We want our own AC servo motor for the indexing tables and gantry axes we sell, about 12,000 a year. It's the 900 W size: 8.59 N m continuous at 1000 rpm, 19.3 N m peak, 2000 rpm top speed, no brake. It runs from our existing 200 V class drive, which gives 7.6 A rms continuous and 17 A peak. We need absolute position at 17 bits a turn. It has to keep counting turns with the machine off, using the 3.6 V battery in the encoder cable.

It has to bolt straight onto the gearboxes customers already own. That means the 130 mm square face with a 110 H7 bore and four M8 threads on a 145 mm circle. The shaft end is 22 h6, 70 long, with an 8 mm key and an M5 thread in the end. Expect 686 N across the middle of the shaft end plus 196 N along it, and 20,000 hours of bearing life at 1000 rpm. Power comes in on a MIL-DTL-5015 24-22 plug (A, B, C, D are U, V, W, earth), the encoder on a MIL-DTL-26482 12-10 bayonet plug. Both come in from the same side, square to the shaft.

Machines get hosed down, so IP67 everywhere except at the shaft, and gearbox oil must stay out. Air is up to 40 °C and the motor sits on a metal plate. Keep it within 250 mm behind the mounting face, 150 mm above the shaft's centre without the plugs, and 8.5 kg. I'd like parts and assembly to land around $180. How and where we make it is up to you.

The designer's answer:

**How much motor fits behind a 130 mm face**

The rating and the length limit decide the type of motor. Inside a 130 mm frame I can have a stator about 122 mm outside with a 64 mm bore. With a 55 mm stack, 8.59 N m asks for a shear stress at the bore of 8.59 / (2π × 0.032² × 0.055) = 24 kPa, and 55 kPa at the peak. A closed permanent-magnet motor can do that. An unventilated induction motor sustains perhaps 10 kPa, so its stack would be about 134 mm long and the motor about 300 mm, well over the 250 allowed. So it is magnets: ten poles of N48UH, glued on a laminated core.

I use twelve teeth with one coil each, because the coil ends then stand only 13 mm out of the stack. Each coil has 98 turns of 0.9 mm wire. Each phase has two parallel paths of two coils, so a wire carries 3.8 A, or 6 A/mm². With 0.43 ohm a phase, the hot copper loses 3 × 7.6² × 0.43 × 1.35, or about 100 W. I estimate the winding at about 110 °C in 40 °C air, against 155 for class F insulation.

Split teeth would take more copper, but they bring twelve joints to hold round at the bore. Whole stamped rings, needle-wound, reach the current density I need and suit the cost aim better. The price is access. The slot mouth is 5 mm wide in the iron, but the insulating caps on the stack's ends leave only about 2.1 mm between neighbours, so the needle must be slimmer than that.

The magnets are 4.5 mm thick in the middle and lie under a 0.25 mm glass wrap. The rotor measures 62.7 mm, which leaves a running gap of 0.65 mm. At 2000 rpm a 12.3 g magnet pulls outward with only 0.0123 × 0.029 × 209² = 16 N, so the wrap is a safeguard over the glue. The two magnet rows are turned 3° against each other to cut cogging.

**A shell that carries heat and loads**

Cast-iron housings would add about 3 kg to my estimate of 7.4 kg and break the mass limit, so they are aluminium. A single die-cast housing with its flange would save a joint. But a 151.5 mm deep bore with 2.5° of draft drifts 6.6 mm a side, all of it to be machined away. I extrude the frame in 6063-T6 instead and bore its three seats in one chucking. Flange, rear bracket and encoder cover are A380 die castings: at 12,000 a year the dies pay, and only the seats, joint faces and holes need cutting.

The stator is shrunk in with 0.24 mm of interference. At 180 °C the frame's bore grows by 23e-6 × 160 × 122 = 0.45 mm, so the stack drops in with 0.2 mm of play. A 4 mm pin also locks it. If the pin took the whole peak torque it would see 19.3 / 0.061 = 316 N, or 25 MPa in shear.

The gearbox fixes the mounting face. Four M8 screws at 10 kN each hold 4 × 10,000 × 0.12 × 0.0725 = 348 N m by friction, against a peak of 19.3. The frame's corners are stepped back so that the screw axes lie 8.0 mm from it, and a 13 mm head fits. The rear bracket comes within 5.5 mm of the same line, so a long 6 mm hex key passes but a socket does not.

**Holding the shaft**

The front bearing's centre lies 53.5 mm behind the side load and the bearings are 147.5 mm apart. The front one therefore carries 686 × (1 + 53.5 / 147.5) = 935 N and the rear one 249 N. I choose a 6205 in front and a 6203 behind. Counting thrust and preload, the front bearing's equivalent load is about 1,100 N. With a rating of 14 kN that gives (14 / 1.1)³ = 2,060 million turns, or 34,000 hours at 1000 rpm.

One bearing must slide. Over the 134 mm between them, aluminium outgrows steel by 134 × 11e-6 × 60 = 0.09 mm. I fix the front one, so that the shaft end stays put for the gearbox. A snap ring and a shoulder hold its inner ring, and a spring-tempered keeper plate clamps its outer ring. A wave washer pushes the rear bearing forward with about 115 N, and an O-ring in its seat stops the ring from creeping round.

The C45 shaft sees about 25 MPa of bending at the relief under the front bearing's rear edge. Even trebled for the notch, that is 75 MPa of the roughly 250 that C45 stands in endless bending, so the seats set its diameters, not strength. A 24 × 38 × 7 seal sits in the flange with its sprung lip outward, against the gearbox's oil. The shaft steps up from 22 to 24 mm for it right at the flange face: a step 3 mm further out would leave a close-fitting hub only 67 of the 70 mm. The full 24 mm begins 1 mm behind the face, and the lip runs at 2 mm.

**Position from a glass disc**

Seventeen bits are 131,072 steps a turn. A single magnet on the shaft's end would have to be read to that fraction of one magnetic cycle. A 40 mm glass disc carries its own fine tracks, so I go optical. On a track of 17 mm radius, 0.005 mm of run-out is 0.29 mrad, or six steps. Two read heads opposite each other cancel that in their mean. A shim under the disc's hub sets a gap of 0.5 mm. Heat opens it by about 0.1 mm, as the frame outgrows the shaft. A ring magnet on the hub lets the board count turns on the battery. Two magnetic latches face it across 0.9 mm, a quarter turn apart, and wake the board's controller four times a turn. A single latch could not tell forward from back.

**Getting the wires out dry**

I first try to sink the power receptacle into the frame. Its 26 mm tail must pass behind the winding's connection board, which ends at 135 mm. That puts its centre at 148 or more, and its 44.45 mm flange would then run past the frame's end at 169. So the receptacle stands on a hollow pedestal moulded in PBT-GF30 V0, with room inside for the curled leads. A three-way plug under it lets the pedestal come off without soldering. The earth lead goes to its own screw on bare frame metal.

The encoder receptacle sits on the cover, and its seven wires end in a small plug on the board. O-rings seal both spigots. The nitrile gaskets under pedestal and cover are 2 mm thick and squeezed to 1.55 mm against hard stops, so the screws cannot crush them.

**Building and opening it**

The wound, varnished stator goes into the hot frame from behind. The front bearing and its keeper are fitted with the flange open on the bench, then the finished rotor is pressed in, and both enter the frame together. The bracket, oil seal, pedestal and encoder follow. The disc needs no key, because the angle between disc and magnets is measured afterwards and stored. For service, four screws free the cover and expose the encoder while the rotor stays in place. A hub that has been taken off needs its zero stored again.

**Check against the brief**

- Torque: to be tested. I estimate 9.1 N m at 7.6 A and 19.5 at 17 A, so the peak has only 1% in hand. If the test falls short, the stack must grow into the empty frame ahead of it.
- Speed: to be tested. I expect 175 V at 2000 rpm.
- Power: met if the torque is, since 8.59 N m × 104.7 rad/s = 900 W.
- Position, 17 bits with turns counted on the battery: to be tested. The test must also show that no turn is lost when the shaft is driven round with the machine off.
- Gearbox face and plugs: met, with a 130 mm square, a 110 h7 pilot and four 9 mm holes for M8 on a 145 mm circle. Both receptacles are the types you named and point the same way, square to the shaft.
- Shaft end: met, with an 8 mm key, an M5 thread and 22 mm over all its 70 mm, as the step for the seal lies at the flange face. A hub wider than 34 mm must still end more than 2 mm ahead of the face, clear of the seal's rim and the flange's fixed nose. I have yet to ask you whether any customer's gearbox has such a hub.
- Shaft loads and 20,000 hours: met by calculation for fatigue, at 34,000 hours. The life of the bearing's grease, on a frame at about 80 °C, must still be worked out.
- IP67 except at the shaft, and oil kept out: to be tested.
- 40 °C air: to be tested. The winding has no sensor. The drive relies on its thermal model and the encoder's temperature. This stays open until you confirm that your drive uses both; if not, the winding needs a thermistor, on two of the encoder receptacle's three spare pins.
- Length: met, 222 mm behind the face, of 250.
- Height: met, 131.5 mm above the shaft's centre, of 150.
- Mass: met. My parts add up to about 7.4 kg, 1.1 under the limit. About 17 mm of empty frame ahead of the winding is part of that.
- $180: not costed. The extruded frame, die castings, whole stator rings and one insulator for both ends serve it, but parts and assembly must be quoted before release.

One more weak spot: under the pedestal's blind screw holes only about 0.8 mm of frame is left, so their drilling depth is held to 6.6 ± 0.1 mm from the milled seat.

design.py (build123d, millimetres) builds the pieces and their assembly, and ends with product, the parts list, where each made piece names the folder of its shop programs. Its other words: bodies: what moves as one, the first standing still; joins: how the copies of a body hold; joints: a tree, each at 0 in the pose drawn; cables: drawn only; order: each copy with the way it comes from, and how far; show: about six seconds of the product at work; stands: false if it is held, hung or bolted down; mounted: what a wall, door or bench holds; in_place: wound, tied or threaded where it sits; yearly: how many are made in a year; spec: the ratings, loads, sizes and flows of such a product; drives: what moves each axis; tools: tool points with their payload. Part 1 of 3:

FILE: design.py
"""AC servo motor, 130 mm flange: 900 W, 8.59 N m at 1000 rpm, 17-bit absolute encoder, no brake.

Pieces on the motor's axis are built with z along the shaft toward the rear and y up; the pedestal and
the receptacles are built with z up. A name that ends in _AT is a distance behind the flange face.
"""

from collections import namedtuple
from math import cos, radians, sin, tan

from build123d import *


# ---- General
STOCK = 0.5                              # left on castings and on the extrusion for machining
DRAFT, DRAFT_IN = 1.2, 2.5               # degrees, outside and inside of die castings
LEAD = 0.5                               # lead-in chamfer
EDGE_BREAK = 0.3                         # chamfer on the cut edges of flange and frame that a hand meets
GASKET_T, GASKET_GAP = 1, 0.8            # the receptacles' flat gaskets, free and squeezed
BIG_GASKET_T, BIG_GASKET_GAP = 2, 1.55   # those under cover and pedestal: sheet and faces may stray by 0.2 and leave 13 % of squeeze
WASHER_D, WASHER_T = 7, 0.5              # nylon sealing washers under the M3 screws outside
CLEAR = {3: 3.4, 4: 4.5, 5: 5.5}         # clearance holes by thread
PITCH = {3: 0.5, 4: 0.7, 5: 0.8}

# ---- Front flange
FLANGE, ACROSS_CORNERS = 130, 174
HALF = FLANGE / 2
EAR_T, FLANGE_T = 13, 17.5
# the standard face of 130-frame servo motors, which their gearboxes and brackets take: pilot 110 h7, four M8 on a circle of 145
PILOT_D, PILOT_H = 110, 4
MOUNT_CIRCLE, MOUNT_D = 145, 9
PILOT_WALL, RECESS_AT, WEB = 4.5, 1, 3
RECESS_D = PILOT_D - 2 * PILOT_WALL
NOSE_D, NOSE_AT, NOSE_STEP_D, NOSE_STEP = 57, -2, 44, 1
FRONT_RIB_W = 10
NOTCH_W, NOTCH_DEPTH = 12, 7.5
TIE = (37.5, 59)                         # one of the four M5 screws at each end of the frame
TIE_THREAD, TIE_DRILL = 14, 17.5
DOWEL, DOWEL_D, DOWEL_L = (31.5, 61), 3, 8   # clocks flange and bracket
DOWEL_DEPTH, DOWEL_PLAY, DOWEL_TIGHT = 5, 0.2, 0.02
SPIGOT_L, SPIGOT_PLAY, RIM_D = 6, 0.02, 115   # the spigots centre both bearings in the frame
CORD, RING_DEPTH, RING_W, RING_LAND = 1.5, 1.15, 2, 1.5   # O-rings on the spigots
RIB_T, HUB_WALL = 2.5, 3.5
POCKET_R, LOBE_POCKETS = 61.8, [(-40.5, -15.5), (15.5, 28)]
BOLT_SEAT_D = 15                         # behind each ear, for an M8 cap screw on a washer ISO 7092
EAR_POCKET_W, EAR_POCKET_ARC = 3.5, (-35, 145)             # it curves round that seat, from and through degrees
ROOT_POCKETS = [(42, 6, 4.5, 14), (54.5, 6, 3, 7.5)]       # from and through degrees, width, depth

# ---- Bearings and shaft seal
FRONT_BEARING, REAR_BEARING = (25, 52, 15, 33.6), (17, 40, 12, 24.4)   # 6205, 6203: bore, outside, width, inner ring
FRONT_BEARING_AT, REAR_BEARING_AT = 11, 160
KEEPER_AT = FRONT_BEARING_AT + FRONT_BEARING[2]
KEEPER_T, KEEPER_SIDE, KEEPER_BORE, KEEPER_CIRCLE, KEEPER_BOSS = 2, 66, 45, 74, 8
KEEPER_THREAD, KEEPER_DRILL = 9.5, 12
KEEPER_NIP = 0.15                        # the ring stands so far out of its hub; the screws spring the keeper's corners down onto their bosses
HUB_END_AT = KEEPER_AT - KEEPER_NIP
FRONT_LEDGE_D = 46                       # the 6205 takes a housing shoulder of 46.4 at most
SEAL_BORE, SEAL_D, SEAL_W, SEAL_AT, SEAL_TIGHT = 24, 38, 7, 0, 0.2
SEAL_STOP_D, SEAL_STOP_T = 35, 2         # the snap ring, 34.2 across when spread, goes in through this hole
CLIP_T, CLIP_GROOVE_D, CLIP_GROOVE_W = 1.2, 23.9, 1.3      # DIN 471, 25 x 1.2
WAVES, WAVE_GAP, WAVE_FREE, WAVE_T, WAVE_D, WAVE_W = 4, 2, 3.1, 0.4, 39.4, 3.2   # 95 to 113 N/mm: 105 to 125 N cold, 90 N or more hot, 1300 MPa at most
CREEP_RING_AT = 166                      # an O-ring in the rear seat keeps the sliding outer ring from creeping round

# ---- Frame
FRAME_END_AT = 169
FRAME_L = FRAME_END_AT - FLANGE_T
TOP_HALF, SIDE_HALF, WAIST_R, BLEND_R = 43, 42.5, 64.5, 6
GROOVE_FIRST, GROOVE_PITCH, GROOVE_W = 23.5, 7, 4.6        # left side as the right, turned half round
VOID_WALL, VOID_X = 2.5, 27.5
FRONT_BORE, STATOR_D, REAR_BORE = 121, 122, 122.5
SEAT_DEPTH, SEAT_PLAY = 0.5, 0.15        # the pedestal's seat
SEAT_Y = HALF - SEAT_DEPTH
WINDOW_D, WINDOW_AT = 23, 149
STATOR_PIN_D, STATOR_PIN_L, STATOR_PIN_AT = 4, 12, 103     # clocks the stack, and stands 5 proud where the rear wall of a pedestal turned half round would come
EARTH_X, EARTH_AT = 20, 151
SEAT_THREAD, SEAT_DRILL = 5.8, 6.6       # the pedestal's screws end in blind holes

# ---- Rear bracket
BRACKET_T, BRACKET_TOP_HALF, BRACKET_SIDE_HALF, BRACKET_WAIST_R = 8, 44.5, 43, 67
BRACKET_HUB_L, TAIL_HOLE = 10, 22
PAD_D, PAD_H, PAD_BOSS_D = 66, 1.5, 7
PILOT_RIB_D, PILOT_RIB_H, PILOT_RIB_T = 108, 4, 2          # centres the cover and its gasket, and keeps the wires out of the joint

# ---- Encoder cover; sizes at its mouth
COVER_AT, COVER_END_AT = FRAME_END_AT + BRACKET_T + BIG_GASKET_GAP, 222
COVER_L = COVER_END_AT - COVER_AT
COVER_R, COVER_WALL, COVER_DRAFT = 56.8, 2.5, 1
BAND_R, BAND_HALF = 60, 41.5
SIDE_RIB_X, SIDE_RIB_W = 60.3, 10.5      # the left rib
SOCKET_SEAT_HALF, SOCKET_SEAT_Y, SOCKET_SEAT_T, SOCKET_SEAT_STOCK = 21.8, 66, 4.5, 1.1
COVER_SCREW, COVER_EAR_D, COVER_EAR_T = (26, 58.5), 9, 4.5
COVER_CLOCK = 6                          # degrees by which one ear underneath is set off, so that the cover fits one way only
COVER_FOOT_D, SOCKET_FOOT_D = 7.4, 5.2   # feet that pass the gaskets and set their squeeze
SOCKET_AT, SOCKET_FLANGE, SOCKET_FLANGE_T, SOCKET_PITCH = 197, 33, 2.5, 26
SOCKET_HOLE, SOCKET_TAIL = 20, 10
SOCKET_D, SOCKET_BORE, SOCKET_H = 19, 15.2, 13.5            # MIL-DTL-26482, shell 12, insert 12-10
STUD_D, STUD_H, STUD_BACK = 2, 1.4, 2.7  # its three bayonet studs, behind the mouth
SIGNAL_PIN_D, SIGNAL_PIN_PITCH, SIGNAL_CUP_L = 1, 3, 3

# ---- Pedestal and power receptacle
PEDESTAL_AT, PEDESTAL_H, PEDESTAL_R = 134, 45.5, 4
PEDESTAL_ROWS = [(0, 31, -38, 33.7), (8, 30.8, -37.8, 33.5), (27.5, 30.1, -33.4, 33), (PEDESTAL_H, 29.5, -32.8, 32.6)]   # height, half width, front, rear
PEDESTAL_SCREW, HEAD_WELL_D, HEAD_WELL = (23.5, 27.5), 7.4, 1
PEDESTAL_WALL, PEDESTAL_LIP, CHAMBER_HALF, CHAMBER_WALL, PLASTIC_DRAFT = 3, 1, 2.1, 2, 0.6
COLLAR_D, COLLAR_GASKET_D, BOSS_H, BOSS_D, BOSS_PILOT = 45, 43, 7, 6, 2.4                   # the gasket lies on the collar, inside the bosses
BARREL_D, BARREL_BORE, BARREL_PITCH, BARREL_TURNS, BARREL_TOP = 38.1, 33.3, 25.4 / 18, 13, 131.5
BARREL_HOLE = BARREL_D + 0.8
POWER_PIN_D, POWER_PIN_PITCH = 3.6, 11
RECEPTACLE_FLANGE, RECEPTACLE_PITCH, RECEPTACLE_HOLE = 44.45, 34.93, 3.73   # the square flange of MIL-DTL-5015, shell 24
RECEPTACLE_T, RECEPTACLE_BACK, CUP_L = 3, 9, 6
RECEPTACLE_Z = PEDESTAL_H - PEDESTAL_WALL - BOSS_H         # its flange's upper face, above the seat

# ---- Stator
SHEET_T, SHEETS, STACK_AT = 0.5, 110, 64
STACK_L = SHEETS * SHEET_T
STACK_END_AT = STACK_AT + STACK_L
TEETH, STATOR_BORE, TOOTH_W, TIP_Y, YOKE_Y, SLOT_MOUTH = 12, 64, 8.6, 33.5, 55, 5
STATOR_TIGHT = 0.24                      # shrink fit: 0.2 at the top of the H7 bore; 0.1 is left with the frame at 90 C, and it lets go at 165 C
NOTCH_WIDE, WELD_NOTCH, PIN_NOTCH, POCKET_SHEETS = 4.2, 2, 3.5, 10   # ten sheets turn their deep notch to the top: the pin's pocket
DIMPLE_D, DIMPLE_H, DIMPLE_TIGHT, STATOR_DIMPLE_R = 1.5, 0.3, 0.02, 59   # half-sheared dimples, by which the die locks each sheet into the one before
LINER_T, LINER_R, LINER_PLAY, LINER_PROUD = 0.25, 0.3, 0.05, 3   # the slot liner is unbroken, and stands 3 out of both ends of the stack
LINER_LIP = 7.6                          # from the tooth's middle: the way from wire to iron round this edge is 2.5 or more
SADDLE_H, SADDLE_R, CHEEK_H, CHEEK_T = 4.5, 2, 14.5, 1.4
WING_IN, WING_OUT = 7.5, 13.4            # half widths of the insulator at the tooth's tip and at the yoke
TONGUE_L, TONGUE_T, TONGUE_PLAY = 3, 1.2, 0.1              # it seats the insulator in the stack's notch
POST_D, POST_H = 4, 9.5
PIN_R, PIN_ANGLE, PIN_D, PIN_DEPTH, PIN_TIGHT = 57, 7.5, 1.2, 5, 0.01
PIN_COLLAR_D, PIN_COLLAR_T = 2.2, 0.5
BUILDS, WIRE_D = [(0, 1.5), (0.1, 3.4), (1, 8.5)], 0.9     # the coil's thickness, from the tooth's tip (0) to the yoke (1); 3 stays free for the needle
RING_BOARD_D, RING_BOARD_BORE, BOARD_T = 119, 70, 1.6
RING_BOARD_AT = STACK_END_AT + CHEEK_H
HEADER_Y, HEADER_HOLE = 40, 1.8

# ---- Rotor
POLES, CORE_D, CORE_SEAT_D, CORE_TIGHT, SKEW = 10, 53.2, 28, 0.05, 3
CORE_HOLE_D, CORE_HOLE_CIRCLE, CORE_RIB_W, CORE_RIB_H = 7, 40, 1, 0.6
CORE_KEY_W, CORE_KEY_H, CORE_KEY_PLAY, CORE_KEYWAY = 3, 1.2, 0.06, 1.5   # the sheets' key and its groove in the shaft
ROTOR_DIMPLE_R, PLATE_RECESS_D, PLATE_RECESS = 16.5, 37, 0.4
MAGNET_T, MAGNET_EDGE, MAGNET_ARC, MAGNET_L = 4.5, 1.8, 33.4, 27.2
ROTOR_D = CORE_D + 2 * MAGNET_T
WRAP_T, PLATE_T = 0.25, 2.5

# ---- Shaft and key
SHAFT_D, SHAFT_OUT, SHOULDER_AT = 22, 70, 0   # the step up to the seal lies at the flange face, so that all 70 are 22 h6
END_THREAD, END_DRILL, END_CENTRE = 12, 16, 7   # M5, depth
KEY_W, KEY_H, KEY_L, KEYWAY_DEPTH, KEY_TIGHT, KEY_HOLE = 8, 7, 55, 4, 0.01, 28   # DIN 6885 section in a P9 keyway
JOURNAL_AT, JOURNAL_TIGHT, COLLAR_SHAFT_D = 8, 0.01, 29.6
ABUTMENT_D, ABUTMENT_L, NECK_D = 31, 4, 21.5               # the 6205 needs a shoulder of 30.6 and the 6203 one of 21.2
RELIEF_W, RELIEF_DEPTH = 2, 0.3
TAIL_D, TAIL_END_AT, TAIL_THREAD, TAIL_DRILL, TAIL_CENTRE = 10, 183.5, 8, 11, 4.5

# ---- Encoder
CARRIER_AT = FRAME_END_AT + BRACKET_T + PAD_H
CARRIER_D, CARRIER_WALL, CARRIER_H, CARRIER_PILOT_L = 65, 2, 13, 3
CARRIER_CIRCLE, CARRIER_POST_D = 52, 8
SLEEVE_D, SLEEVE_BORE, SLEEVE_TIGHT, SLEEVE_GRIP = 5, 3.2, 0.08, 3   # steel sleeves in the posts take the screws' force
POST_TOP = CARRIER_H - 0.2
HEAD_DOWEL_L, HEAD_DOWEL_DEPTH, HEAD_DOWEL_PLAY = 24, 8, 0.05   # two dowels in the bracket clock the carrier and locate the board
HUB_D, HUB_SLEEVE, HUB_WEB, HUB_FLANGE_D, HUB_FLANGE_T, HUB_PLAY = 16, 7, 2, 24, 1.5, 0.01
DISC_AT, DISC_D, DISC_T, TRACK_R = 188, 40, 1, 17
SHIM = (8, 4, 0.5)
HUB_AT = TAIL_END_AT + SHIM[2]
HUB_END = DISC_AT + DISC_T + LEAD - HUB_AT
COUNT_MAGNET, GLUE_PLAY = (13, 7, 2), 0.2
LAMP_D, LAMP_H, LAMP_SEAT_H = 4.7, 6, 4
ENCODER_BOARD_D, ENCODER_BOARD_AT, LEAD_NOTCH = 60, CARRIER_AT + CARRIER_H, (6, 8)
SIGNAL_PLUG_Y, LAMP_PLUG_Y, PHOTO_ARRAY = 16, -14, (8, 7, 1.7)
TURN_SENSOR, TURN_SENSOR_R, CONTROLLER = (1.6, 2.9, 1.1), 5, (7, 7, 0.9)   # the sensors lie over the middle of the turn-count magnet's ring

# ---- Plugs: the header's body, how far its plug stands out, its contacts, and the length of their crimp barrels
Header = namedtuple("Header", "length width height wall proud ways pitch pin socket crimp")
POWER_HEADER = Header(19, 11, 14, 1.7, 7, 3, 5.7, 1.6, 2.6, 5)
SIGNAL_HEADER = Header(12, 4.4, 4.2, 0.6, 2, 7, 1.25, 0.4, 0.9, 0)
LAMP_HEADER = SIGNAL_HEADER._replace(length=5.8, ways=2)
COLLET_L, COLLET_RIM_D, COLLET_RIM_T = 3.5, 26, 1.5        # the power header's round foot, which snaps into the frame's window
COLLET_PLAY, COLLET_BARB, COLLET_LEG_W, COLLET_LEG_T, COLLET_LEG_L = 0.2, 0.5, 4, 1.4, 5.5
LUG_T, LUG_L = 0.8, 13

# ---- Leads, with the slack to be plugged in while pedestal and cover lie beside the motor
LEAD_D, CORE_WIRE_D = 2.2, 0.9
# U, V, W and earth are formed into curls that rise into the pedestal as it is lowered: (to the right, above the shaft, behind the pedestal's middle)
CURLS = [[(11, 92.5, 12.5), (23.5, 91.5, 3), (22.5, 87.5, -14.5), (17.5, 73.5, -22), (11, 67, -9), (7, 73, 4)],
         [(-6, 92.5, 19), (-20.5, 90.5, 20), (-24.5, 74, 3.5), (-20, 69, -13.5), (-7, 67, -17), (4, 73, -9)],
         [(-11, 91.5, 14), (-23, 93, 5.5), (-21, 85, -9), (-12.5, 77.5, -29.5), (-2, 71, -26.5), (-1.5, 74, -10.5)],
         [(17.5, 70, -24), (4.5, 72.5, -32), (-15.5, 70, -27), (-20, 73.5, -14), (-15, 67.5, 1), (-8, 72, 6.5)]]
# the encoder's wires hang in a loop behind its board: (above the shaft, behind the flange face)
SIGNAL_LOOP = [(11, 205), (-3, 205), (-8, 210), (-3, 215), (28, 215), (40, 205)]
# the lamps are in series; their wires are glued to the carrier's floor and pass the board's notch: (to the side, above the shaft, behind the flange face)
LAMP_LOOP = [(14, -13, 181.2), (5, -23, 181.5), (0.6, -26, 189), (0.6, -26, 199), (0.6, -20, 205)]
LAMP_LINK = [(11, -12, 181.2), (0, -16, 181.2), (-11, -12, 181.2)]

UP = (Align.CENTER, Align.CENTER, Align.MIN)
DOWN = (Align.CENTER, Align.CENTER, Align.MAX)


# ---------------------------------------------------------------- shared sketches and patterns

def lean(depth, degrees=DRAFT_IN):
    """How far a drafted wall moves over its depth."""
    return depth * tan(radians(degrees))


def turned(point, degrees):
    a = radians(degrees)
    return point[0] * cos(a) - point[1] * sin(a), point[0] * sin(a) + point[1] * cos(a)


def around(point, count, start=0):
    return [turned(point, start + 360 / count * k) for k in range(count)]


def corners(point):
    return [(sx * point[0], sy * point[1]) for sx, sy in ((1, 1), (-1, 1), (-1, -1), (1, -1))]


def ways(kind):
    return [((k - (kind.ways - 1) / 2) * kind.pitch, 0) for k in range(kind.ways)]


TIES = around(TIE, 4)
MOUNTS = around((MOUNT_CIRCLE / 2, 0), 4, 45)
KEEPER_SCREWS = around((KEEPER_CIRCLE / 2, 0), 4)
COVER_SCREWS = [*corners(COVER_SCREW)[:3], turned(corners(COVER_SCREW)[3], COVER_CLOCK)]
CARRIER_SCREWS = around((0, CARRIER_CIRCLE / 2), 3)
HEAD_DOWELS = [turned((0, CARRIER_CIRCLE / 2), side * 60) for side in (-1, 1)]
READ_HEADS = [(TRACK_R, 0), (-TRACK_R, 0)]   # opposite each other: in their mean, run-out of the disc and play of the bearing cancel
STATOR_DIMPLES, ROTOR_DIMPLES = around((STATOR_DIMPLE_R, 0), TEETH, 180 / TEETH), around((ROTOR_DIMPLE_R, 0), POLES // 2, 180 / POLES)
TOOTH_PINS = [turned((0, PIN_R), side * PIN_ANGLE) for side in (-1, 1)]
BOARD_PINS = around((0, PIN_R), 2 * TEETH, -PIN_ANGLE)
HEADER_PINS = [(x, HEADER_Y) for x, _ in ways(POWER_HEADER)]
SIGNAL_PINS = [(SIGNAL_PIN_PITCH * (k - (count - 1) / 2), SIGNAL_PIN_PITCH * row) for row, count in ((-1, 3), (0, 4), (1, 3)) for k in range(count)]
SOCKET_SCREWS = corners((SOCKET_PITCH / 2, SOCKET_PITCH / 2))
RECEPTACLE_SCREWS = corners((RECEPTACLE_PITCH / 2, RECEPTACLE_PITCH / 2))


def section(points, plane=Plane.XZ):
    """A closed outline through (u, v) or (u, v, corner radius); on XZ it is a half section to revolve."""
    with BuildSketch(plane) as sketch:
        Polygon(*[p[:2] for p in points], align=None)
        for p in points:
            if len(p) > 2:
                fillet(sketch.vertices().sort_by_distance((p[0], p[1], 0))[0], p[2])
    return sketch.sketch


def cross_outline(top, side, waist, z=0, grooved=True):
    """The cross of the frame: flat top and bottom, stepped corners, two and three grooves beside each side panel."""
    rows = [(sx * HALF, sx * way * (GROOVE_FIRST + k * GROOVE_PITCH)) for sx in (1, -1) for way, count in ((1, 3), (-1, 2)) for k in range(count)]
    with BuildSketch(Plane.XY.offset(z)) as sketch:
        Circle(waist)
        Rectangle(top + HALF, side + HALF, mode=Mode.INTERSECT)
        Rectangle(2 * top, FLANGE)
        Rectangle(FLANGE, 2 * side)
        fillet([v for v in sketch.vertices() if abs(Vector(v).length - waist) < 1e-3], BLEND_R)
        if grooved:
            with Locations(*rows):
                Rectangle(HALF, GROOVE_W, mode=Mode.SUBTRACT)
            Circle(WAIST_R)
            fillet([v for v in sketch.vertices() if abs(Vector(v).length - WAIST_R) < 1e-3 and abs(v.Y) < side - 1], 1)
        fillet([v for v in sketch.vertices() if max(abs(v.X), abs(v.Y)) > HALF - 1e-3], 0.8)
    return sketch.sketch


def lobe_outline(inside_r, start, end, z=0):
    """A hollow in the top lobes of the cross, from x = start to end and outside a circle."""
    with BuildSketch(Plane.XY.offset(z)) as sketch:
        with Locations((start, HALF - VOID_WALL)):
            Rectangle(end - start, HALF / 2, align=(Align.MIN, Align.MAX))
        Circle(inside_r, mode=Mode.SUBTRACT)
        fillet(sketch.vertices(), 1.4)
    return sketch.sketch


def rib(start, end, width, height, degrees):
    """A rib along x that stands on z = 0, with draft, a rounded top and blended roots."""
    side = [(width / 2 + 1.2, -1), (width / 2 + 1.2, 0), (width / 2, 0, 0.8), (width / 2 - lean(height, degrees), height, 0.6)]
    with BuildPart() as part:
        extrude(section([*side, *[(-p[0], *p[1:]) for p in side[::-1]]], Plane.YZ.offset(start)), amount=end - start, dir=(1, 0, 0))
    return part.part


def cover_outline(inset=0, inside=False, z=0):
    """The encoder cover at its mouth: a round cup with a raised band and the receptacle's seat; outside it has a rib on each side."""
    top = SOCKET_SEAT_Y - SOCKET_SEAT_T - (inset - COVER_WALL) if inside else SOCKET_SEAT_Y + SOCKET_SEAT_STOCK - inset
    with BuildSketch(Plane.XY.offset(z)) as sketch:
        Circle(BAND_R - inset)
        Rectangle(2 * (BAND_HALF - inset), HALF, align=(Align.CENTER, Align.MIN), mode=Mode.INTERSECT)
        Circle(COVER_R - inset)
        Rectangle(2 * (SOCKET_SEAT_HALF - inset), top, align=(Align.CENTER, Align.MIN))
        if not inside:
            Rectangle(2 * (SIDE_RIB_X - inset), SIDE_RIB_W - 2 * inset)
        hollow = [v for v in sketch.vertices() if abs(Vector(v).length - COVER_R + inset) < 1e-3 or abs(abs(v.X) - SOCKET_SEAT_HALF + inset) < 1e-3 and v.Y < top - 1]
        proud = [Vector(v) for v in sketch.vertices() if v not in hollow]
        fillet([v for v in hollow if abs(v.Y) > 1], 1)
        fillet([sketch.vertices().sort_by_distance(p)[0] for p in proud if abs(p.Y) > 1], 2.5 if inside else 2)
    return sketch.sketch


def ears_outline(d):
    """The cover's four screw ears, each on a neck that runs toward the axis."""
    with BuildSketch() as sketch:
        for x, y in COVER_SCREWS:
            way = Vector(x, y).normalized()
            SlotCenterPoint(way * (Vector(x, y).length - d / 2), (x, y), d)
    return sketch.sketch


def pedestal_outline(row, inset=0):
    z, half, front, rear = row
    with BuildSketch(Plane.XY.offset(z)) as sketch:
        with Locations((0, (front + rear) / 2)):
            RectangleRounded(2 * (half - inset), rear - front - 2 * inset, PEDESTAL_R - inset)
    return sketch.sketch


def drafted(sketch, amount, degrees):
    """The sketch extruded along z by amount, up or down, with all its walls leaning inward."""
    solids = []
    for face in sketch.faces():
        with BuildPart() as part:
            extrude(face, amount=amount, dir=(0, 0, 1))
            draft([f for f in part.faces() if abs(f.normal_at().Z) < 0.5], Plane(face.center(), z_dir=(0, 0, amount)), degrees)
        solids.append(part.part)
    return solids


def spigot_cut(bore, way):
    """What the lathe takes from round a spigot that stands out from z = 0 along way, with its O-ring groove and lead-in."""
    r, floor = (bore - SPIGOT_PLAY) / 2, bore / 2 - RING_DEPTH
    points = [(FLANGE, 0), (r, 0), (r, RING_LAND), (floor, RING_LAND), (floor, RING_LAND + RING_W), (r, RING_LAND + RING_W),
              (r, SPIGOT_L - 2 * LEAD), (r - 2 * LEAD, SPIGOT_L + 2 * LEAD), (FLANGE, SPIGOT_L + 2 * LEAD)]
    return [(x, way * z) for x, z in points]


# ---------------------------------------------------------------- housings

def flange_casting():
    """The front flange as it leaves the die; it parts at its front face."""
    face, floor, nose = -STOCK, RECESS_AT + WEB, NOSE_AT + NOSE_STEP
    seal, stop, seat = SEAL_D / 2 - STOCK, SEAL_AT + SEAL_W, FRONT_BEARING[1] / 2 - STOCK
    hub, end, ledge = FRONT_BEARING[1] / 2 + HUB_WALL, FLANGE_T + SPIGOT_L, FRONT_LEDGE_D / 2
    with BuildPart() as part:
        with BuildSketch(Plane.XY.offset(face)):
            Rectangle(FLANGE, FLANGE)
            Circle(ACROSS_CORNERS / 2, mode=Mode.INTERSECT)
        extrude(amount=EAR_T - face, taper=DRAFT)
        add(drafted(cross_outline(TOP_HALF, SIDE_HALF, WAIST_R, face, grooved=False), FLANGE_T + 2 * STOCK, DRAFT))
        Cylinder(RIM_D / 2 + 1, 4 * FLANGE_T, mode=Mode.SUBTRACT)
        # pilot, web, nose with the seal's seat, bearing hub and spigot
        revolve(section([
            (SEAL_STOP_D / 2, stop - STOCK), (seal - lean(SEAL_W), stop - STOCK), (seal, nose), (NOSE_STEP_D / 2 - 0.1, nose), (NOSE_STEP_D / 2, NOSE_AT),
            (NOSE_D / 2 - 0.3, NOSE_AT, 0.8), (NOSE_D / 2, RECESS_AT, 0.8), (RECESS_D / 2 - 0.4, RECESS_AT, 0.8), (RECESS_D / 2, -PILOT_H - STOCK),
            (PILOT_D / 2 + STOCK - 0.15, -PILOT_H - STOCK), (PILOT_D / 2 + STOCK, face), (FRONT_BORE / 2 + STOCK + 0.2, face),
            (FRONT_BORE / 2 + STOCK + 0.2, FLANGE_T + STOCK), (FRONT_BORE / 2 + STOCK, end), (RIM_D / 2, end), (RIM_D / 2 - lean(end - floor, 1.5), floor, 1),
            (hub + lean(KEEPER_AT - floor, DRAFT), floor, 1.5), (hub, HUB_END_AT + STOCK), (seat + 0.2, HUB_END_AT + STOCK),
            (seat + 0.2 - lean(FRONT_BEARING[2]), FRONT_BEARING_AT + STOCK), (ledge + 0.2, FRONT_BEARING_AT + STOCK), (ledge - 0.2, floor - 1, 0.6),
            (ledge - 1.8, floor - 1, 0.6), (ledge - 2.1, stop + SEAL_STOP_T), (SEAL_STOP_D / 2 + 0.2, stop + SEAL_STOP_T)]), axis=Axis.Z)
        # four diagonal ribs in the recess
        with Locations(Location((0, 0, RECESS_AT + 0.1), (180, 0, 0))), PolarLocations(0, 4, 45):
            add(rib(NOSE_STEP_D / 2 + 2, RECESS_D / 2 + 1, FRONT_RIB_W + 0.5, RECESS_AT - NOSE_AT - 0.1, 8))
        # eight ribs behind the web, four of them with a boss for the keeper
        with Locations((0, 0, floor - 0.1)), PolarLocations(0, 8):
            add(rib(hub - 1, RIM_D / 2 + 1, RIB_T + 0.5, EAR_T - floor, DRAFT_IN))
        with BuildSketch(Plane.XY.offset(floor - 1)):
            with Locations(*KEEPER_SCREWS):
                Circle(KEEPER_BOSS / 2 + 0.3)
        extrude(amount=HUB_END_AT + STOCK - floor + 1, taper=DRAFT)
        for place in KEEPER_SCREWS:
            with Locations(Location((*place, HUB_END_AT + STOCK))):
                Cone(1.1, 1.4, KEEPER_THREAD - 2, align=DOWN, mode=Mode.SUBTRACT)
        # pockets in the lobes, at the roots of the ears and round the bolts' seats
        pockets = [(lobe_outline(POCKET_R, start, end, FLANGE_T + STOCK), FLANGE_T + STOCK - WEB) for start, end in LOBE_POCKETS]
        for start, through, width, depth in ROOT_POCKETS:
            with BuildSketch(Plane.XY.offset(FLANGE_T + STOCK), mode=Mode.PRIVATE) as root:
                SlotArc(CenterArc((0, 0), POCKET_R + width / 2, start, through, mode=Mode.PRIVATE), width)
            pockets.append((root.sketch, depth))
        with BuildSketch(Plane.XY.offset(EAR_T), mode=Mode.PRIVATE) as ear:
            SlotArc(CenterArc(MOUNTS[0], (BOLT_SEAT_D + EAR_POCKET_W) / 2, *EAR_POCKET_ARC, mode=Mode.PRIVATE), EAR_POCKET_W)
        pockets.append((ear.sketch, EAR_T - floor))
        with PolarLocations(0, 4):
            for pocket, depth in pockets:
                add(drafted(pocket, -depth, DRAFT_IN), mode=Mode.SUBTRACT)
            add(screw_notch(), mode=Mode.SUBTRACT)
        with Locations(*[(x, y, face) for x, y in MOUNTS]):
            Cone(MOUNT_D / 2 - 0.3 - lean(EAR_T), MOUNT_D / 2 - 0.3, EAR_T - face, align=UP, mode=Mode.SUBTRACT)
        with Locations(*[(x, y, NOTCH_DEPTH) for x, y in TIES]):
            Cone(CLEAR[5] / 2 - 0.8, CLEAR[5] / 2 - 0.3, FLANGE_T + STOCK - NOTCH_DEPTH, align=UP, mode=Mode.SUBTRACT)
    return part.part


def screw_notch():
    """The notch in the flange's edge that sinks a screw's head."""
    with BuildPart() as part:
        with BuildSketch(Plane.XY.offset(-STOCK)):
            SlotCenterPoint((TIE[0], HALF), TIE, NOTCH_W)
        extrude(amount=NOTCH_DEPTH + STOCK, taper=3)
    return part.part


def mounting_face(flange):
    """The turned face round the pilot."""
    return flange.faces().filter_by(Plane.XY).filter_by_position(Axis.Z, -LEAD, LEAD)[0]


def make_front_flange():
    pilot, seal, seat, stop = PILOT_D / 2 - 0.01, SEAL_D / 2, FRONT_BEARING[1] / 2, SEAL_AT + SEAL_W
    nose, over = NOSE_AT + NOSE_STEP, KEEPER_AT + 2
    with BuildPart() as part:
        add(flange_casting())
        # turned: face and pilot; seal seat; spigot; hub face and bearing seat (H7)
        for cut in ([(FLANGE, 0), (pilot, 0), (pilot, LEAD - PILOT_H), (pilot - LEAD, -PILOT_H), (RECESS_D / 2 - 1, -PILOT_H), (RECESS_D / 2 - 1, -2 * PILOT_H), (FLANGE, -2 * PILOT_H)],
                    [(0, nose - LEAD), (seal + 2 * LEAD, nose - LEAD), (seal, nose + LEAD), (seal, stop), (0, stop)],
                    [(r, FLANGE_T + z) for r, z in spigot_cut(FRONT_BORE, 1)],
                    [(0, FRONT_BEARING_AT), (seat, FRONT_BEARING_AT), (seat, HUB_END_AT - LEAD), (seat + LEAD, HUB_END_AT), (RIM_D / 2, HUB_END_AT), (RIM_D / 2, over), (0, over)]):
            revolve(section(cut), axis=Axis.Z, mode=Mode.SUBTRACT)
        with Locations(*MOUNTS):
            Hole(MOUNT_D / 2, FLANGE_T)
        # edges broken: the face's outline with its notches, and both mouths of the mounting holes
        mouths = [e for e in part.edges().filter_by(GeomType.CIRCLE) if abs(e.radius - MOUNT_D / 2) < 1e-3]
        chamfer([*mounting_face(part.part).outer_wire().edges(), *mouths], EDGE_BREAK)
        with Locations(*[(x, y, FLANGE_T) for x, y in TIES]):
            Cylinder(CLEAR[5] / 2, FLANGE_T - NOTCH_DEPTH, align=DOWN, mode=Mode.SUBTRACT)
        with Locations(*[(x, y, HUB_END_AT) for x, y in KEEPER_SCREWS]):
            add(tapped(4, KEEPER_THREAD, KEEPER_DRILL), mode=Mode.SUBTRACT)
        with Locations((*DOWEL, FLANGE_T)):
            add(reamed(DOWEL_D + DOWEL_PLAY, DOWEL_DEPTH), mode=Mode.SUBTRACT)
    return part.part


def tapped(d, thread, drill):
    """A blind tapped hole that goes down from z = 0, with its countersink and the drill's point."""
    core = (d - PITCH[d]) / 2
    with BuildPart() as part:
        revolve(section([(0, 0), (d / 2 + 0.2, 0), (d / 2, -0.2), (d / 2, -thread), (core, -thread), (core, -drill), (0, -drill - lean(core, 20))]), axis=Axis.Z)
    return part.part


def reamed(d, depth):
    """A blind reamed hole that goes down from z = 0, with its lead-in and the drill's point."""
    core = d / 2 - 0.1
    with BuildPart() as part:
        revolve(section([(0, 0), (d / 2 + 0.3, 0), (d / 2, -0.3), (d / 2, -depth), (core, -depth), (core, -depth - 1), (0, -depth - 1 - lean(core, 20))]), axis=Axis.Z)
    return part.part


def frame_section():
    """The extruded section, with two hollow lobes."""
    with BuildSketch() as sketch:
        add(cross_outline(TOP_HALF, SIDE_HALF, WAIST_R))
        Circle(FRONT_BORE / 2 - STOCK, mode=Mode.SUBTRACT)
        with PolarLocations(0, 2):
            add(lobe_outline(WAIST_R, VOID_WALL - TOP_HALF, -VOID_X), mode=Mode.SUBTRACT)
    return sketch.sketch


# (radius, distance from the frame's front end): the spigot's seat, the stator's shoulder and shrink seat, and the rear seat
FRAME_BORE = [(FRONT_BORE / 2 + LEAD, 0), (FRONT_BORE / 2, 2 * LEAD), (FRONT_BORE / 2, STACK_AT - FLANGE_T), (STATOR_D / 2, STACK_AT - FLANGE_T),
              (STATOR_D / 2, STACK_END_AT + 1 - FLANGE_T), (REAR_BORE / 2, STACK_END_AT + 2 - FLANGE_T), (REAR_BORE / 2, FRAME_L - 2 * LEAD), (REAR_BORE / 2 + LEAD, FRAME_L)]


def make_frame():
    def top(at):
        """The pedestal's seat, with y toward the rear."""
        return Plane((0, SEAT_Y, at - FLANGE_T), x_dir=(-1, 0, 0), z_dir=(0, 1, 0))

    with BuildPart() as part:
        extrude(frame_section(), amount=FRAME_L)
        chamfer([edge for end in part.faces().filter_by(Plane.XY) for edge in end.outer_wire().edges()], EDGE_BREAK)
        revolve(section([(0, 0), *FRAME_BORE, (0, FRAME_L)]), axis=Axis.Z, mode=Mode.SUBTRACT)
        for z, turn in ((0, 180), (FRAME_L, 0)):
            with Locations(*[Location((x, y, z), (turn, 0, 0)) for x, y in TIES]):
                add(tapped(5, TIE_THREAD, TIE_DRILL), mode=Mode.SUBTRACT)
            with Locations(Location((*DOWEL, z), (turn, 0, 0))):
                add(reamed(DOWEL_D - DOWEL_TIGHT, DOWEL_L / 2), mode=Mode.SUBTRACT)
        # under the pedestal: its seat and screws, the lead window, the stator's pin and the earth screw
        extrude(top(PEDESTAL_AT) * pedestal_outline(PEDESTAL_ROWS[0], -SEAT_PLAY), amount=2 * SEAT_DEPTH, mode=Mode.SUBTRACT)
        with Locations(top(PEDESTAL_AT)), Locations(*corners(PEDESTAL_SCREW)):
            add(tapped(3, SEAT_THREAD, SEAT_DRILL), mode=Mode.SUBTRACT)
        for at, x, d in ((EARTH_AT, EARTH_X, 4), (STATOR_PIN_AT, 0, STATOR_PIN_D - DOWEL_TIGHT), (WINDOW_AT, 0, WINDOW_D)):
            with Locations(top(at)), Locations((x, 0)):
                Cylinder(d / 2, HALF / 4, align=DOWN, mode=Mode.SUBTRACT)
                Cone(d / 2, d / 2 + 0.3, 0.3, align=DOWN, mode=Mode.SUBTRACT)
    return part.part


def bracket_casting():
    """The rear bracket as it leaves the die; z = 0 is its joint face, and it parts there."""
    floor, hub, seat = BRACKET_T - WEB, REAR_BEARING[1] / 2 + HUB_WALL, REAR_BEARING[1] / 2 - STOCK
    rim, pad, mouth = RIM_D / 2 + 0.8, BRACKET_T + PAD_H + STOCK, -BRACKET_HUB_L
    land, pilot, crest = BRACKET_T + STOCK, PILOT_RIB_D / 2, BRACKET_T + PILOT_RIB_H
    with BuildPart() as part:
        add(drafted(cross_outline(BRACKET_TOP_HALF, BRACKET_SIDE_HALF, BRACKET_WAIST_R, -STOCK), BRACKET_T + 2 * STOCK, 1.7))
        Cylinder(rim + 1, 4 * BRACKET_T, mode=Mode.SUBTRACT)
        # spigot, web, bearing hub, the cover's pilot rib and the encoder's pad
        revolve(section([
            (TAIL_HOLE / 2 - STOCK, floor - STOCK), (seat + 0.2 - lean(floor - mouth), floor - STOCK), (seat + 0.2, mouth), (hub, mouth),
            (hub + lean(floor - mouth, DRAFT), floor, 1.5), (rim - lean(floor + SPIGOT_L), floor, 1.5), (rim, -SPIGOT_L), (REAR_BORE / 2 + STOCK, -SPIGOT_L),
            (REAR_BORE / 2 + STOCK + 0.2, -STOCK), (REAR_BORE / 2 + STOCK + 0.2, land), (pilot + STOCK, land, 0.8), (pilot + STOCK - 0.1, crest - 3 * LEAD), (pilot - LEAD, crest),
            (pilot - PILOT_RIB_T, crest), (pilot - PILOT_RIB_T - lean(PILOT_RIB_H, 5), BRACKET_T, 0.8), (PAD_D / 2 + 0.3, BRACKET_T), (PAD_D / 2, pad),
            (TAIL_HOLE / 2 - STOCK + 0.25, pad)]), axis=Axis.Z)
        # six ribs, and bosses for the encoder's screws and dowels
        with Locations(Location((0, 0, floor), (180, 0, 0))), PolarLocations(0, 6, 30):
            add(rib(hub - 1, rim + 1, RIB_T + 0.5, floor + SPIGOT_L / 2, DRAFT_IN))
        with BuildSketch(Plane.XY.offset(floor + 1), mode=Mode.PRIVATE) as bosses:
            with Locations(*CARRIER_SCREWS, *HEAD_DOWELS):
                Circle(PAD_BOSS_D / 2)
        add(drafted(bosses.sketch, -floor - 2 - SPIGOT_L / 2, DRAFT_IN))
        with Locations(*[(x, y, -STOCK) for x, y in TIES]):
            Cone(CLEAR[5] / 2 - 0.7, CLEAR[5] / 2 - 0.3, land + STOCK, align=UP, mode=Mode.SUBTRACT)
    return part.part


def make_rear_bracket():
    floor, seat, mouth, pad = BRACKET_T - WEB, REAR_BEARING[1] / 2 + 0.01, -BRACKET_HUB_L, BRACKET_T + PAD_H
    with BuildPart() as part:
        add(bracket_casting())
        # turned: spigot; sliding seat of the bearing (G7) with its O-ring's groove, and the encoder's pilot hole; milled: the pad, the gasket's land and the pilot rib
        revolve(section(spigot_cut(REAR_BORE, -1)), axis=Axis.Z, mode=Mode.SUBTRACT)
        revolve(section([(0, mouth), (seat + LEAD, mouth), (seat, mouth + LEAD), (seat, floor), (TAIL_HOLE / 2, floor), (TAIL_HOLE / 2, pad - LEAD), (TAIL_HOLE / 2 + LEAD, pad),
                         (PAD_D / 2 + 1, pad), (PAD_D / 2 + 1, pad + 1), (0, pad + 1)]), axis=Axis.Z, mode=Mode.SUBTRACT)
        with Locations((0, 0, CREEP_RING_AT - FRAME_END_AT)):
            Cylinder(REAR_BEARING[1] / 2 + RING_DEPTH, RING_W, mode=Mode.SUBTRACT)
        with Locations((0, 0, BRACKET_T)):
            add(ring(2 * FLANGE, PILOT_RIB_D, PILOT_RIB_H), mode=Mode.SUBTRACT)
        with Locations(*[(x, y, pad) for x, y in HEAD_DOWELS]):
            add(reamed(DOWEL_D - DOWEL_TIGHT, HEAD_DOWEL_DEPTH), mode=Mode.SUBTRACT)
        for places, d, top, depth in ((TIES, CLEAR[5], BRACKET_T, BRACKET_T), (COVER_SCREWS, 4, BRACKET_T, BRACKET_T),
                                      ([DOWEL], DOWEL_D + DOWEL_PLAY, BRACKET_T, BRACKET_T), (CARRIER_SCREWS, 3, pad, pad + SPIGOT_L)):
            with Locations(*[(x, y, top) for x, y in places]):
                Cylinder(d / 2, depth, align=DOWN, mode=Mode.SUBTRACT)
    return part.part


def cover_casting():
    """The encoder cover as it leaves the die; z = 0 is its finished mouth."""
    with BuildPart() as part:
        add(drafted(cover_outline(z=-STOCK), COVER_L + STOCK, COVER_DRAFT))
        fillet(part.faces().sort_by(Axis.Z)[-1].edges(), 1)
        with Locations((0, 0, -STOCK)):
            add(drafted(ears_outline(COVER_EAR_D), COVER_EAR_T + STOCK, 3))
        with BuildPart(mode=Mode.SUBTRACT) as room:
            add(drafted(cover_outline(COVER_WALL, True, -STOCK), COVER_L - COVER_WALL + STOCK, 1.5))
            fillet(room.faces().sort_by(Axis.Z)[-1].edges(), 1)
        with Locations(*[(x, y, -BIG_GASKET_GAP - STOCK) for x, y in COVER_SCREWS]):
            Cone(COVER_FOOT_D / 2 + 0.3, COVER_FOOT_D / 2 + 0.45, BIG_GASKET_GAP, align=UP)
            Cone(CLEAR[4] / 2 + 0.3, CLEAR[4] / 2, BIG_GASKET_GAP + STOCK + COVER_EAR_T, align=UP, mode=Mode.SUBTRACT)
    return part.part


def make_encoder_cover():
    seat = Plane((0, SOCKET_SEAT_Y, SOCKET_AT - COVER_AT), x_dir=(-1, 0, 0), z_dir=(0, 1, 0))
    with BuildPart() as part:
        add(cover_casting())
        # the sealing face and the four feet are milled in one set-up
        with BuildSketch():
            Circle(FLANGE)
            with Locations(*COVER_SCREWS):
                Circle(COVER_FOOT_D / 2, mode=Mode.SUBTRACT)
        extrude(amount=-BIG_GASKET_GAP, mode=Mode.SUBTRACT)
        with Locations((0, 0, -BIG_GASKET_GAP)):
            Cylinder(FLANGE, 2 * STOCK, align=DOWN, mode=Mode.SUBTRACT)
        with Locations(seat):
            Box(FLANGE, FLANGE, 4 * SOCKET_SEAT_STOCK, align=UP, mode=Mode.SUBTRACT)
            Cylinder(SOCKET_HOLE / 2, 2 * SOCKET_SEAT_T, align=DOWN, mode=Mode.SUBTRACT)
            with Locations(*SOCKET_SCREWS):
                Cylinder(3 / 2, 2 * SOCKET_SEAT_T, align=DOWN, mode=Mode.SUBTRACT)
    return part.part


def pedestal_skin():
    with BuildPart() as part:
        loft([pedestal_outline(row) for row in PEDESTAL_ROWS], ruled=True)
        fillet(part.faces().sort_by(Axis.Z)[-1].edges(), 1.2)
    return part.part


def make_pedestal():
    """A hollow block that flares forward; each of its screws runs down a closed chamber in a corner."""
    roof, slope = PEDESTAL_H - PEDESTAL_WALL, lean(PEDESTAL_H, PLASTIC_DRAFT)
    rows = [*PEDESTAL_ROWS[:-1], (roof, *PEDESTAL_ROWS[-1][1:])]
    far = 2 * PEDESTAL_ROWS[0][1]

    def quarters(half, z):
        with BuildSketch(Plane.XY.offset(z)) as sketch:
            with Locations(*corners((PEDESTAL_SCREW[0] - half + far / 4, PEDESTAL_SCREW[1] - half + far / 4))):
                RectangleRounded(far / 2, far / 2, half - 0.8)
        return sketch.sketch

    with BuildPart() as part:
        add(pedestal_skin())
        with BuildPart(mode=Mode.SUBTRACT):
            loft([pedestal_outline(row, PEDESTAL_WALL) for row in rows], ruled=True)
            with BuildPart(mode=Mode.SUBTRACT):
                add(drafted(quarters(CHAMBER_HALF + CHAMBER_WALL, roof), -roof, PLASTIC_DRAFT))
                add(drafted(quarters(CHAMBER_HALF + slope, 0), roof - HEAD_WELL, PLASTIC_DRAFT), mode=Mode.SUBTRACT)
        extrude(pedestal_outline(PEDESTAL_ROWS[0], PEDESTAL_LIP), amount=BIG_GASKET_GAP, taper=5, mode=Mode.SUBTRACT)
        with Locations((0, 0, roof)):
            Cone(COLLAR_D / 2, COLLAR_D / 2 + 0.1, BOSS_H - GASKET_GAP, align=DOWN)
            with Locations(*RECEPTACLE_SCREWS):
                Cone(BOSS_D / 2, BOSS_D / 2 + 0.1, BOSS_H, align=DOWN)
        with Locations((0, 0, RECEPTACLE_Z)):
            Cone(BARREL_HOLE / 2 + 0.15, BARREL_HOLE / 2, PEDESTAL_H - RECEPTACLE_Z, align=UP, mode=Mode.SUBTRACT)
            with Locations(*RECEPTACLE_SCREWS):
                Cone(BOSS_PILOT / 2, BOSS_PILOT / 2 - 0.08, BOSS_H + 0.5, align=UP, mode=Mode.SUBTRACT)
        with Locations(*[(x, y, PEDESTAL_H) for x, y in corners(PEDESTAL_SCREW)]):
            Cone(HEAD_WELL_D / 2 - 0.1, HEAD_WELL_D / 2, HEAD_WELL, align=DOWN, mode=Mode.SUBTRACT)
            Cone(CLEAR[3] / 2 + 0.1, CLEAR[3] / 2, 2 * PEDESTAL_WALL, align=DOWN, mode=Mode.SUBTRACT)
    return part.part


# ---------------------------------------------------------------- gaskets

def make_pedestal_gasket():
    _, half, front, rear = PEDESTAL_ROWS[0]
    rim, x, y = PEDESTAL_LIP + 3.5, *(v - CHAMBER_HALF - CHAMBER_WALL - 1.4 for v in PEDESTAL_SCREW)
    with BuildPart() as part:
        with BuildSketch():
            add(pedestal_outline(PEDESTAL_ROWS[0], PEDESTAL_LIP + 0.2))
            RectangleRounded(2 * (half - rim), 2 * y, 1.5, mode=Mode.SUBTRACT)
            with Locations((0, (front + rear) / 2)):
                RectangleRounded(2 * x, rear - front - 2 * rim, 1.5, mode=Mode.SUBTRACT)
            with Locations(*corners(PEDESTAL_SCREW)):
                Circle(CLEAR[3] / 2, mode=Mode.SUBTRACT)
        extrude(amount=BIG_GASKET_T)
    return part.part


def make_receptacle_gasket():
    with BuildPart() as part:
        Cylinder(COLLAR_GASKET_D / 2, GASKET_T, align=UP)
        Hole(BARREL_D / 2)
    return part.part

def make_encoder_receptacle_gasket():
    with BuildPart() as part:
        with BuildSketch():
            RectangleRounded(SOCKET_FLANGE + 3, SOCKET_FLANGE + 3, 4)
            Circle(SOCKET_HOLE / 2, mode=Mode.SUBTRACT)
            with Locations(*SOCKET_SCREWS):
                Circle(SOCKET_FOOT_D / 2 + 0.2, mode=Mode.SUBTRACT)
        extrude(amount=GASKET_T)
    return part.part


def make_cover_gasket():
    with BuildPart() as part:
        with BuildSketch():
            add(cover_outline(-0.7))
            add(ears_outline(COVER_EAR_D + 3))
            Rectangle(FLANGE, FLANGE - 0.6, mode=Mode.INTERSECT)
            add(cover_outline(COVER_WALL, True), mode=Mode.SUBTRACT)
            with Locations(*COVER_SCREWS):
                Circle(COVER_FOOT_D / 2 + 0.2, mode=Mode.SUBTRACT)
        extrude(amount=BIG_GASKET_T)
    return part.part


# ---------------------------------------------------------------- stator

def make_stator_lamination():
    """One sheet of the core: twelve teeth with flat roots, and interlock dimples; the notches outside take the welds, and the deep one the pin."""
    with BuildPart() as part:
        with BuildSketch():
            Circle((STATOR_D + STATOR_TIGHT) / 2)
            RegularPolygon(YOKE_Y, TEETH, major_radius=False, rotation=180 / TEETH, mode=Mode.SUBTRACT)
            RegularPolygon(TIP_Y, TEETH, major_radius=False, rotation=180 / TEETH)
            with PolarLocations((TIP_Y + YOKE_Y) / 2, TEETH):
                Rectangle(YOKE_Y - TIP_Y + 2, TOOTH_W)
            Circle(STATOR_BORE / 2, mode=Mode.SUBTRACT)
            with PolarLocations(TIP_Y, TEETH, 180 / TEETH):
                Rectangle(TOOTH_W, SLOT_MOUTH, mode=Mode.SUBTRACT)
            with PolarLocations(STATOR_D / 2, TEETH):
                Rectangle(2 * WELD_NOTCH, NOTCH_WIDE, mode=Mode.SUBTRACT)
            with Locations((0, STATOR_D / 2)):
                Rectangle(NOTCH_WIDE, 2 * PIN_NOTCH, mode=Mode.SUBTRACT)
        extrude(amount=SHEET_T)
        with Locations(*STATOR_DIMPLES):
            Cylinder(DIMPLE_D / 2, SHEET_T + DIMPLE_H, align=UP)
            Cylinder((DIMPLE_D - DIMPLE_TIGHT) / 2, DIMPLE_H, align=UP, mode=Mode.SUBTRACT)
    return part.part


def liner_side(off):
    """Lip, flank and yoke of the half slot beside the tooth on the y axis, so far off the iron; the last point lies in the slot's middle."""
    x, inner, outer = TOOTH_W / 2 + off, TIP_Y + off, YOKE_Y - off
    return [(LINER_LIP, inner), (x, inner), (x, outer), (lean(outer, 180 / TEETH), outer)]


def make_slot_liner():
    """One folded strip that lines the whole slot on the y axis, from lip to lip; z = 0 is the stack's front end."""
    def face(off, radius):
        lip, *folds = [turned(p, 180 / TEETH) for p in liner_side(off)]
        side = [lip, *[(*p, radius) for p in folds]]
        return [*side, *[(-p[0], *p[1:]) for p in side[-2::-1]]]

    with BuildPart() as part:
        extrude(section([*face(LINER_PLAY, LINER_R + LINER_T), *face(LINER_PLAY + LINER_T, LINER_R)[::-1]], Plane.XY.offset(-LINER_PROUD)), amount=STACK_L + 2 * LINER_PROUD, dir=(0, 0, 1))
    return part.part


def make_tooth_insulator():
    """The cap on one end of a tooth, between the ends of two slot liners; z = 0 is the end of the stack."""
    half, floor = TOOTH_W / 2, STATOR_D / 2 - WELD_NOTCH + TONGUE_PLAY
    with BuildPart() as part:
        # the outer cheek carries the connection board on its middle, and a post for a pin on each side
        with Locations(*TOOTH_PINS):
            Cone(POST_D / 2 + 0.1, POST_D / 2, POST_H, align=UP)
        with Locations((0, YOKE_Y + CHEEK_T / 2)):
            Box(HALF, HALF, POST_H, align=(Align.CENTER, Align.MAX, Align.MIN), mode=Mode.SUBTRACT)
        for y, way, width, height in ((TIP_Y, Align.MAX, WING_IN, POST_H), (YOKE_Y, Align.MIN, WING_OUT, POST_H), (YOKE_Y, Align.MIN, half, CHEEK_H)):
            with BuildSketch():
                with Locations((0, y)):
                    Rectangle(2 * width, CHEEK_T, align=(Align.CENTER, way))
            extrude(amount=height, taper=PLASTIC_DRAFT)
        # the saddle that the wire bends over, hollow underneath
        extrude(section([(-half, 0), (half, 0), (half - 0.05, SADDLE_H, SADDLE_R), (0.05 - half, SADDLE_H, SADDLE_R)], Plane.XZ.offset(0.5 - TIP_Y)), amount=YOKE_Y - TIP_Y + 1, dir=(0, 1, 0))
        with BuildSketch():
            with Locations((0, (TIP_Y + YOKE_Y) / 2)):
                RectangleRounded(TOOTH_W - 2 * CHEEK_T - 0.6, YOKE_Y - TIP_Y - 1, 1)
        extrude(amount=SADDLE_H - CHEEK_T - 0.4, taper=5, mode=Mode.SUBTRACT)
        # the tongue and its arm
        for y, amount in ((YOKE_Y + CHEEK_T / 2, CHEEK_T), (floor, -TONGUE_L)):
            with BuildSketch():
                with Locations((0, floor + TONGUE_T)):
                    Rectangle(NOTCH_WIDE - 2 * TONGUE_PLAY, floor + TONGUE_T - y, align=(Align.CENTER, Align.MAX))
            extrude(amount=amount, taper=2)
        with Locations(*[(x, y, POST_H) for x, y in TOOTH_PINS]):
            Cylinder((PIN_D - PIN_TIGHT) / 2, PIN_DEPTH, align=DOWN, mode=Mode.SUBTRACT)
    return part.part


def make_coil():
    """98 turns round one tooth, thicker toward the yoke, with both ends led to the pins; z = 0 is the stack's front end."""
    # the turns are drawn as one solid
    _, (half, inner), (_, outer), _ = liner_side(LINER_PLAY + LINER_T)

    def turn(y, build):
        with BuildSketch(Plane((0, y, STACK_L / 2), x_dir=(1, 0, 0), z_dir=(0, 1, 0))) as sketch:
            RectangleRounded(2 * (half + build), STACK_L + 2 * (SADDLE_H + build), SADDLE_H - LINER_PROUD + build)
        return sketch.sketch

    with BuildPart() as part:
        loft([turn(inner + share * (outer - inner), build) for share, build in BUILDS], ruled=True)
        extrude(turn(inner, 0), amount=outer - inner, mode=Mode.SUBTRACT)
        chamfer([edge for y in (inner, outer) for edge in part.faces().sort_by_distance((half + 1, y, STACK_L / 2))[0].inner_wires()[0].edges()], LINER_R)
        level = STACK_L + POST_H + WIRE_D
        for x, y in TOOTH_PINS:
            with Locations(Location((x, y, level), (90, 0, 0))):
                Cylinder(WIRE_D / 2, y - outer + 2, align=UP)
            with Locations((x, y, level)):
                Cylinder(PIN_D / 2 + WIRE_D, 2 * WIRE_D)
                Cylinder(PIN_D / 2 + 0.02, 2 * WIRE_D, mode=Mode.SUBTRACT)
    return part.part


def make_terminal_pin():
    """It stands on the floor of its hole, and the connection board lies on its collar."""
    seat = CHEEK_H - POST_H + PIN_DEPTH
    with BuildPart() as part:
        Cylinder(PIN_D / 2, seat + BOARD_T + 1.4, align=UP)
        chamfer(part.edges().filter_by(GeomType.CIRCLE), 0.3)
        with Locations((0, 0, seat)):
            Cylinder(PIN_COLLAR_D / 2, PIN_COLLAR_T, align=DOWN)
    return part.part


def make_connection_board():
    with BuildPart() as part:
        Cylinder(RING_BOARD_D / 2, BOARD_T, align=UP)
        Hole(RING_BOARD_BORE / 2)
        with Locations(*BOARD_PINS):
            Hole(PIN_D / 2 + 0.1)
        with Locations(*HEADER_PINS):
            Hole(HEADER_HOLE / 2)
    return part.part


# ---------------------------------------------------------------- rotor

FRONT_JOURNAL, REAR_JOURNAL = (FRONT_BEARING[0] + JOURNAL_TIGHT) / 2, (REAR_BEARING[0] + JOURNAL_TIGHT) / 2   # k5
CLIP_AT, CORE_SEAT_AT, CORE_SEAT_END_AT = FRONT_BEARING_AT - CLIP_GROOVE_W, STACK_AT - PLATE_T, STACK_END_AT + PLATE_T + 1
REAR_JOURNAL_END_AT = REAR_BEARING_AT + REAR_BEARING[2] + LEAD
# (radius, distance behind the flange face)
SHAFT_FRONT = [(SHAFT_D / 2 - LEAD, -SHAFT_OUT), (SHAFT_D / 2, LEAD - SHAFT_OUT), (SHAFT_D / 2, SHOULDER_AT), (SEAL_BORE / 2 - 0.3, SHOULDER_AT), (SEAL_BORE / 2, SHOULDER_AT + 2 * LEAD),
               (SEAL_BORE / 2, JOURNAL_AT - 2 * LEAD), (FRONT_JOURNAL, JOURNAL_AT), (FRONT_JOURNAL, KEEPER_AT), (ABUTMENT_D / 2, KEEPER_AT)]
SHAFT_REAR = [(TAIL_D / 2 - LEAD, TAIL_END_AT), (TAIL_D / 2, TAIL_END_AT - LEAD), (TAIL_D / 2, REAR_JOURNAL_END_AT), (REAR_JOURNAL - LEAD, REAR_JOURNAL_END_AT),
              (REAR_JOURNAL, REAR_JOURNAL_END_AT - 2 * LEAD), (REAR_JOURNAL, REAR_BEARING_AT), (NECK_D / 2, REAR_BEARING_AT), (NECK_D / 2, CORE_SEAT_END_AT),
              (CORE_SEAT_D / 2 - LEAD, CORE_SEAT_END_AT), (CORE_SEAT_D / 2, CORE_SEAT_END_AT - 2 * LEAD), (CORE_SEAT_D / 2, CORE_SEAT_AT), (COLLAR_SHAFT_D / 2, CORE_SEAT_AT),
              (COLLAR_SHAFT_D / 2, KEEPER_AT + ABUTMENT_L + 2 * LEAD), (ABUTMENT_D / 2, KEEPER_AT + ABUTMENT_L)]
# (radius of the floor, from, to): the snap ring's groove and the grinding reliefs at the shoulders
SHAFT_GROOVES = [(CLIP_GROOVE_D / 2, CLIP_AT, FRONT_BEARING_AT), (FRONT_JOURNAL - RELIEF_DEPTH, KEEPER_AT - RELIEF_W, KEEPER_AT),
                 (CORE_SEAT_D / 2 - RELIEF_DEPTH, CORE_SEAT_AT, CORE_SEAT_AT + CLIP_GROOVE_W), (REAR_JOURNAL - RELIEF_DEPTH, REAR_BEARING_AT, REAR_BEARING_AT + RELIEF_W)]
KEY_FLOOR, KEY_END_AT = SHAFT_D / 2 - KEYWAY_DEPTH, KEY_L - SHAFT_OUT
CORE_KEY_FLOOR = CORE_SEAT_D / 2 - CORE_KEYWAY


def make_shaft():
    with BuildPart() as part:
        revolve(section([(0, -SHAFT_OUT), *SHAFT_FRONT, *SHAFT_REAR[::-1], (0, TAIL_END_AT)]), axis=Axis.Z)
        for r, start, end in SHAFT_GROOVES:
            revolve(section([(r, start), (HALF, start), (HALF, end), (r, end)]), axis=Axis.Z, mode=Mode.SUBTRACT)
        with BuildSketch(Plane((0, KEY_FLOOR, 0), x_dir=(0, 0, 1), z_dir=(0, 1, 0))):
            SlotCenterPoint((-SHAFT_OUT, 0), (KEY_END_AT - KEY_W / 2, 0), KEY_W - KEY_TIGHT)
        extrude(amount=KEY_H, mode=Mode.SUBTRACT)
        with BuildSketch(Plane((0, CORE_KEY_FLOOR, 0), x_dir=(0, 0, 1), z_dir=(0, 1, 0))):   # the groove that clocks both rotor packs
            SlotCenterPoint((CORE_SEAT_END_AT, 0), (STACK_AT - LEAD, 0), CORE_KEY_W)
        extrude(amount=2 * CORE_KEYWAY, mode=Mode.SUBTRACT)
        for z, turn, centre, hole in ((-SHAFT_OUT, 180, END_CENTRE, tapped(5, END_THREAD, END_DRILL)), (TAIL_END_AT, 0, TAIL_CENTRE, tapped(3, TAIL_THREAD, TAIL_DRILL))):
            with Locations(Location((0, 0, z), (turn, 0, 0))):
                add(hole, mode=Mode.SUBTRACT)
                Cone(0, centre / 2, centre / 2, align=DOWN, mode=Mode.SUBTRACT)
    return part.part


def make_key():
    """Square at its outer end (x = 0) and round at the inner; the M3 hole jacks it out."""
    with BuildPart() as part:
        with BuildSketch():
            Rectangle(KEY_L - KEY_W / 2, KEY_W, align=(Align.MIN, Align.CENTER))
            with Locations((KEY_L - KEY_W / 2, 0)):
                Circle(KEY_W / 2)
        extrude(amount=KEY_H)
        chamfer(part.faces().sort_by(Axis.Z)[-1].edges(), 0.3)
        with Locations((KEY_HOLE, 0, KEY_H)):
            CounterSinkHole(3 / 2, 2, counter_sink_angle=90)
    return part.part
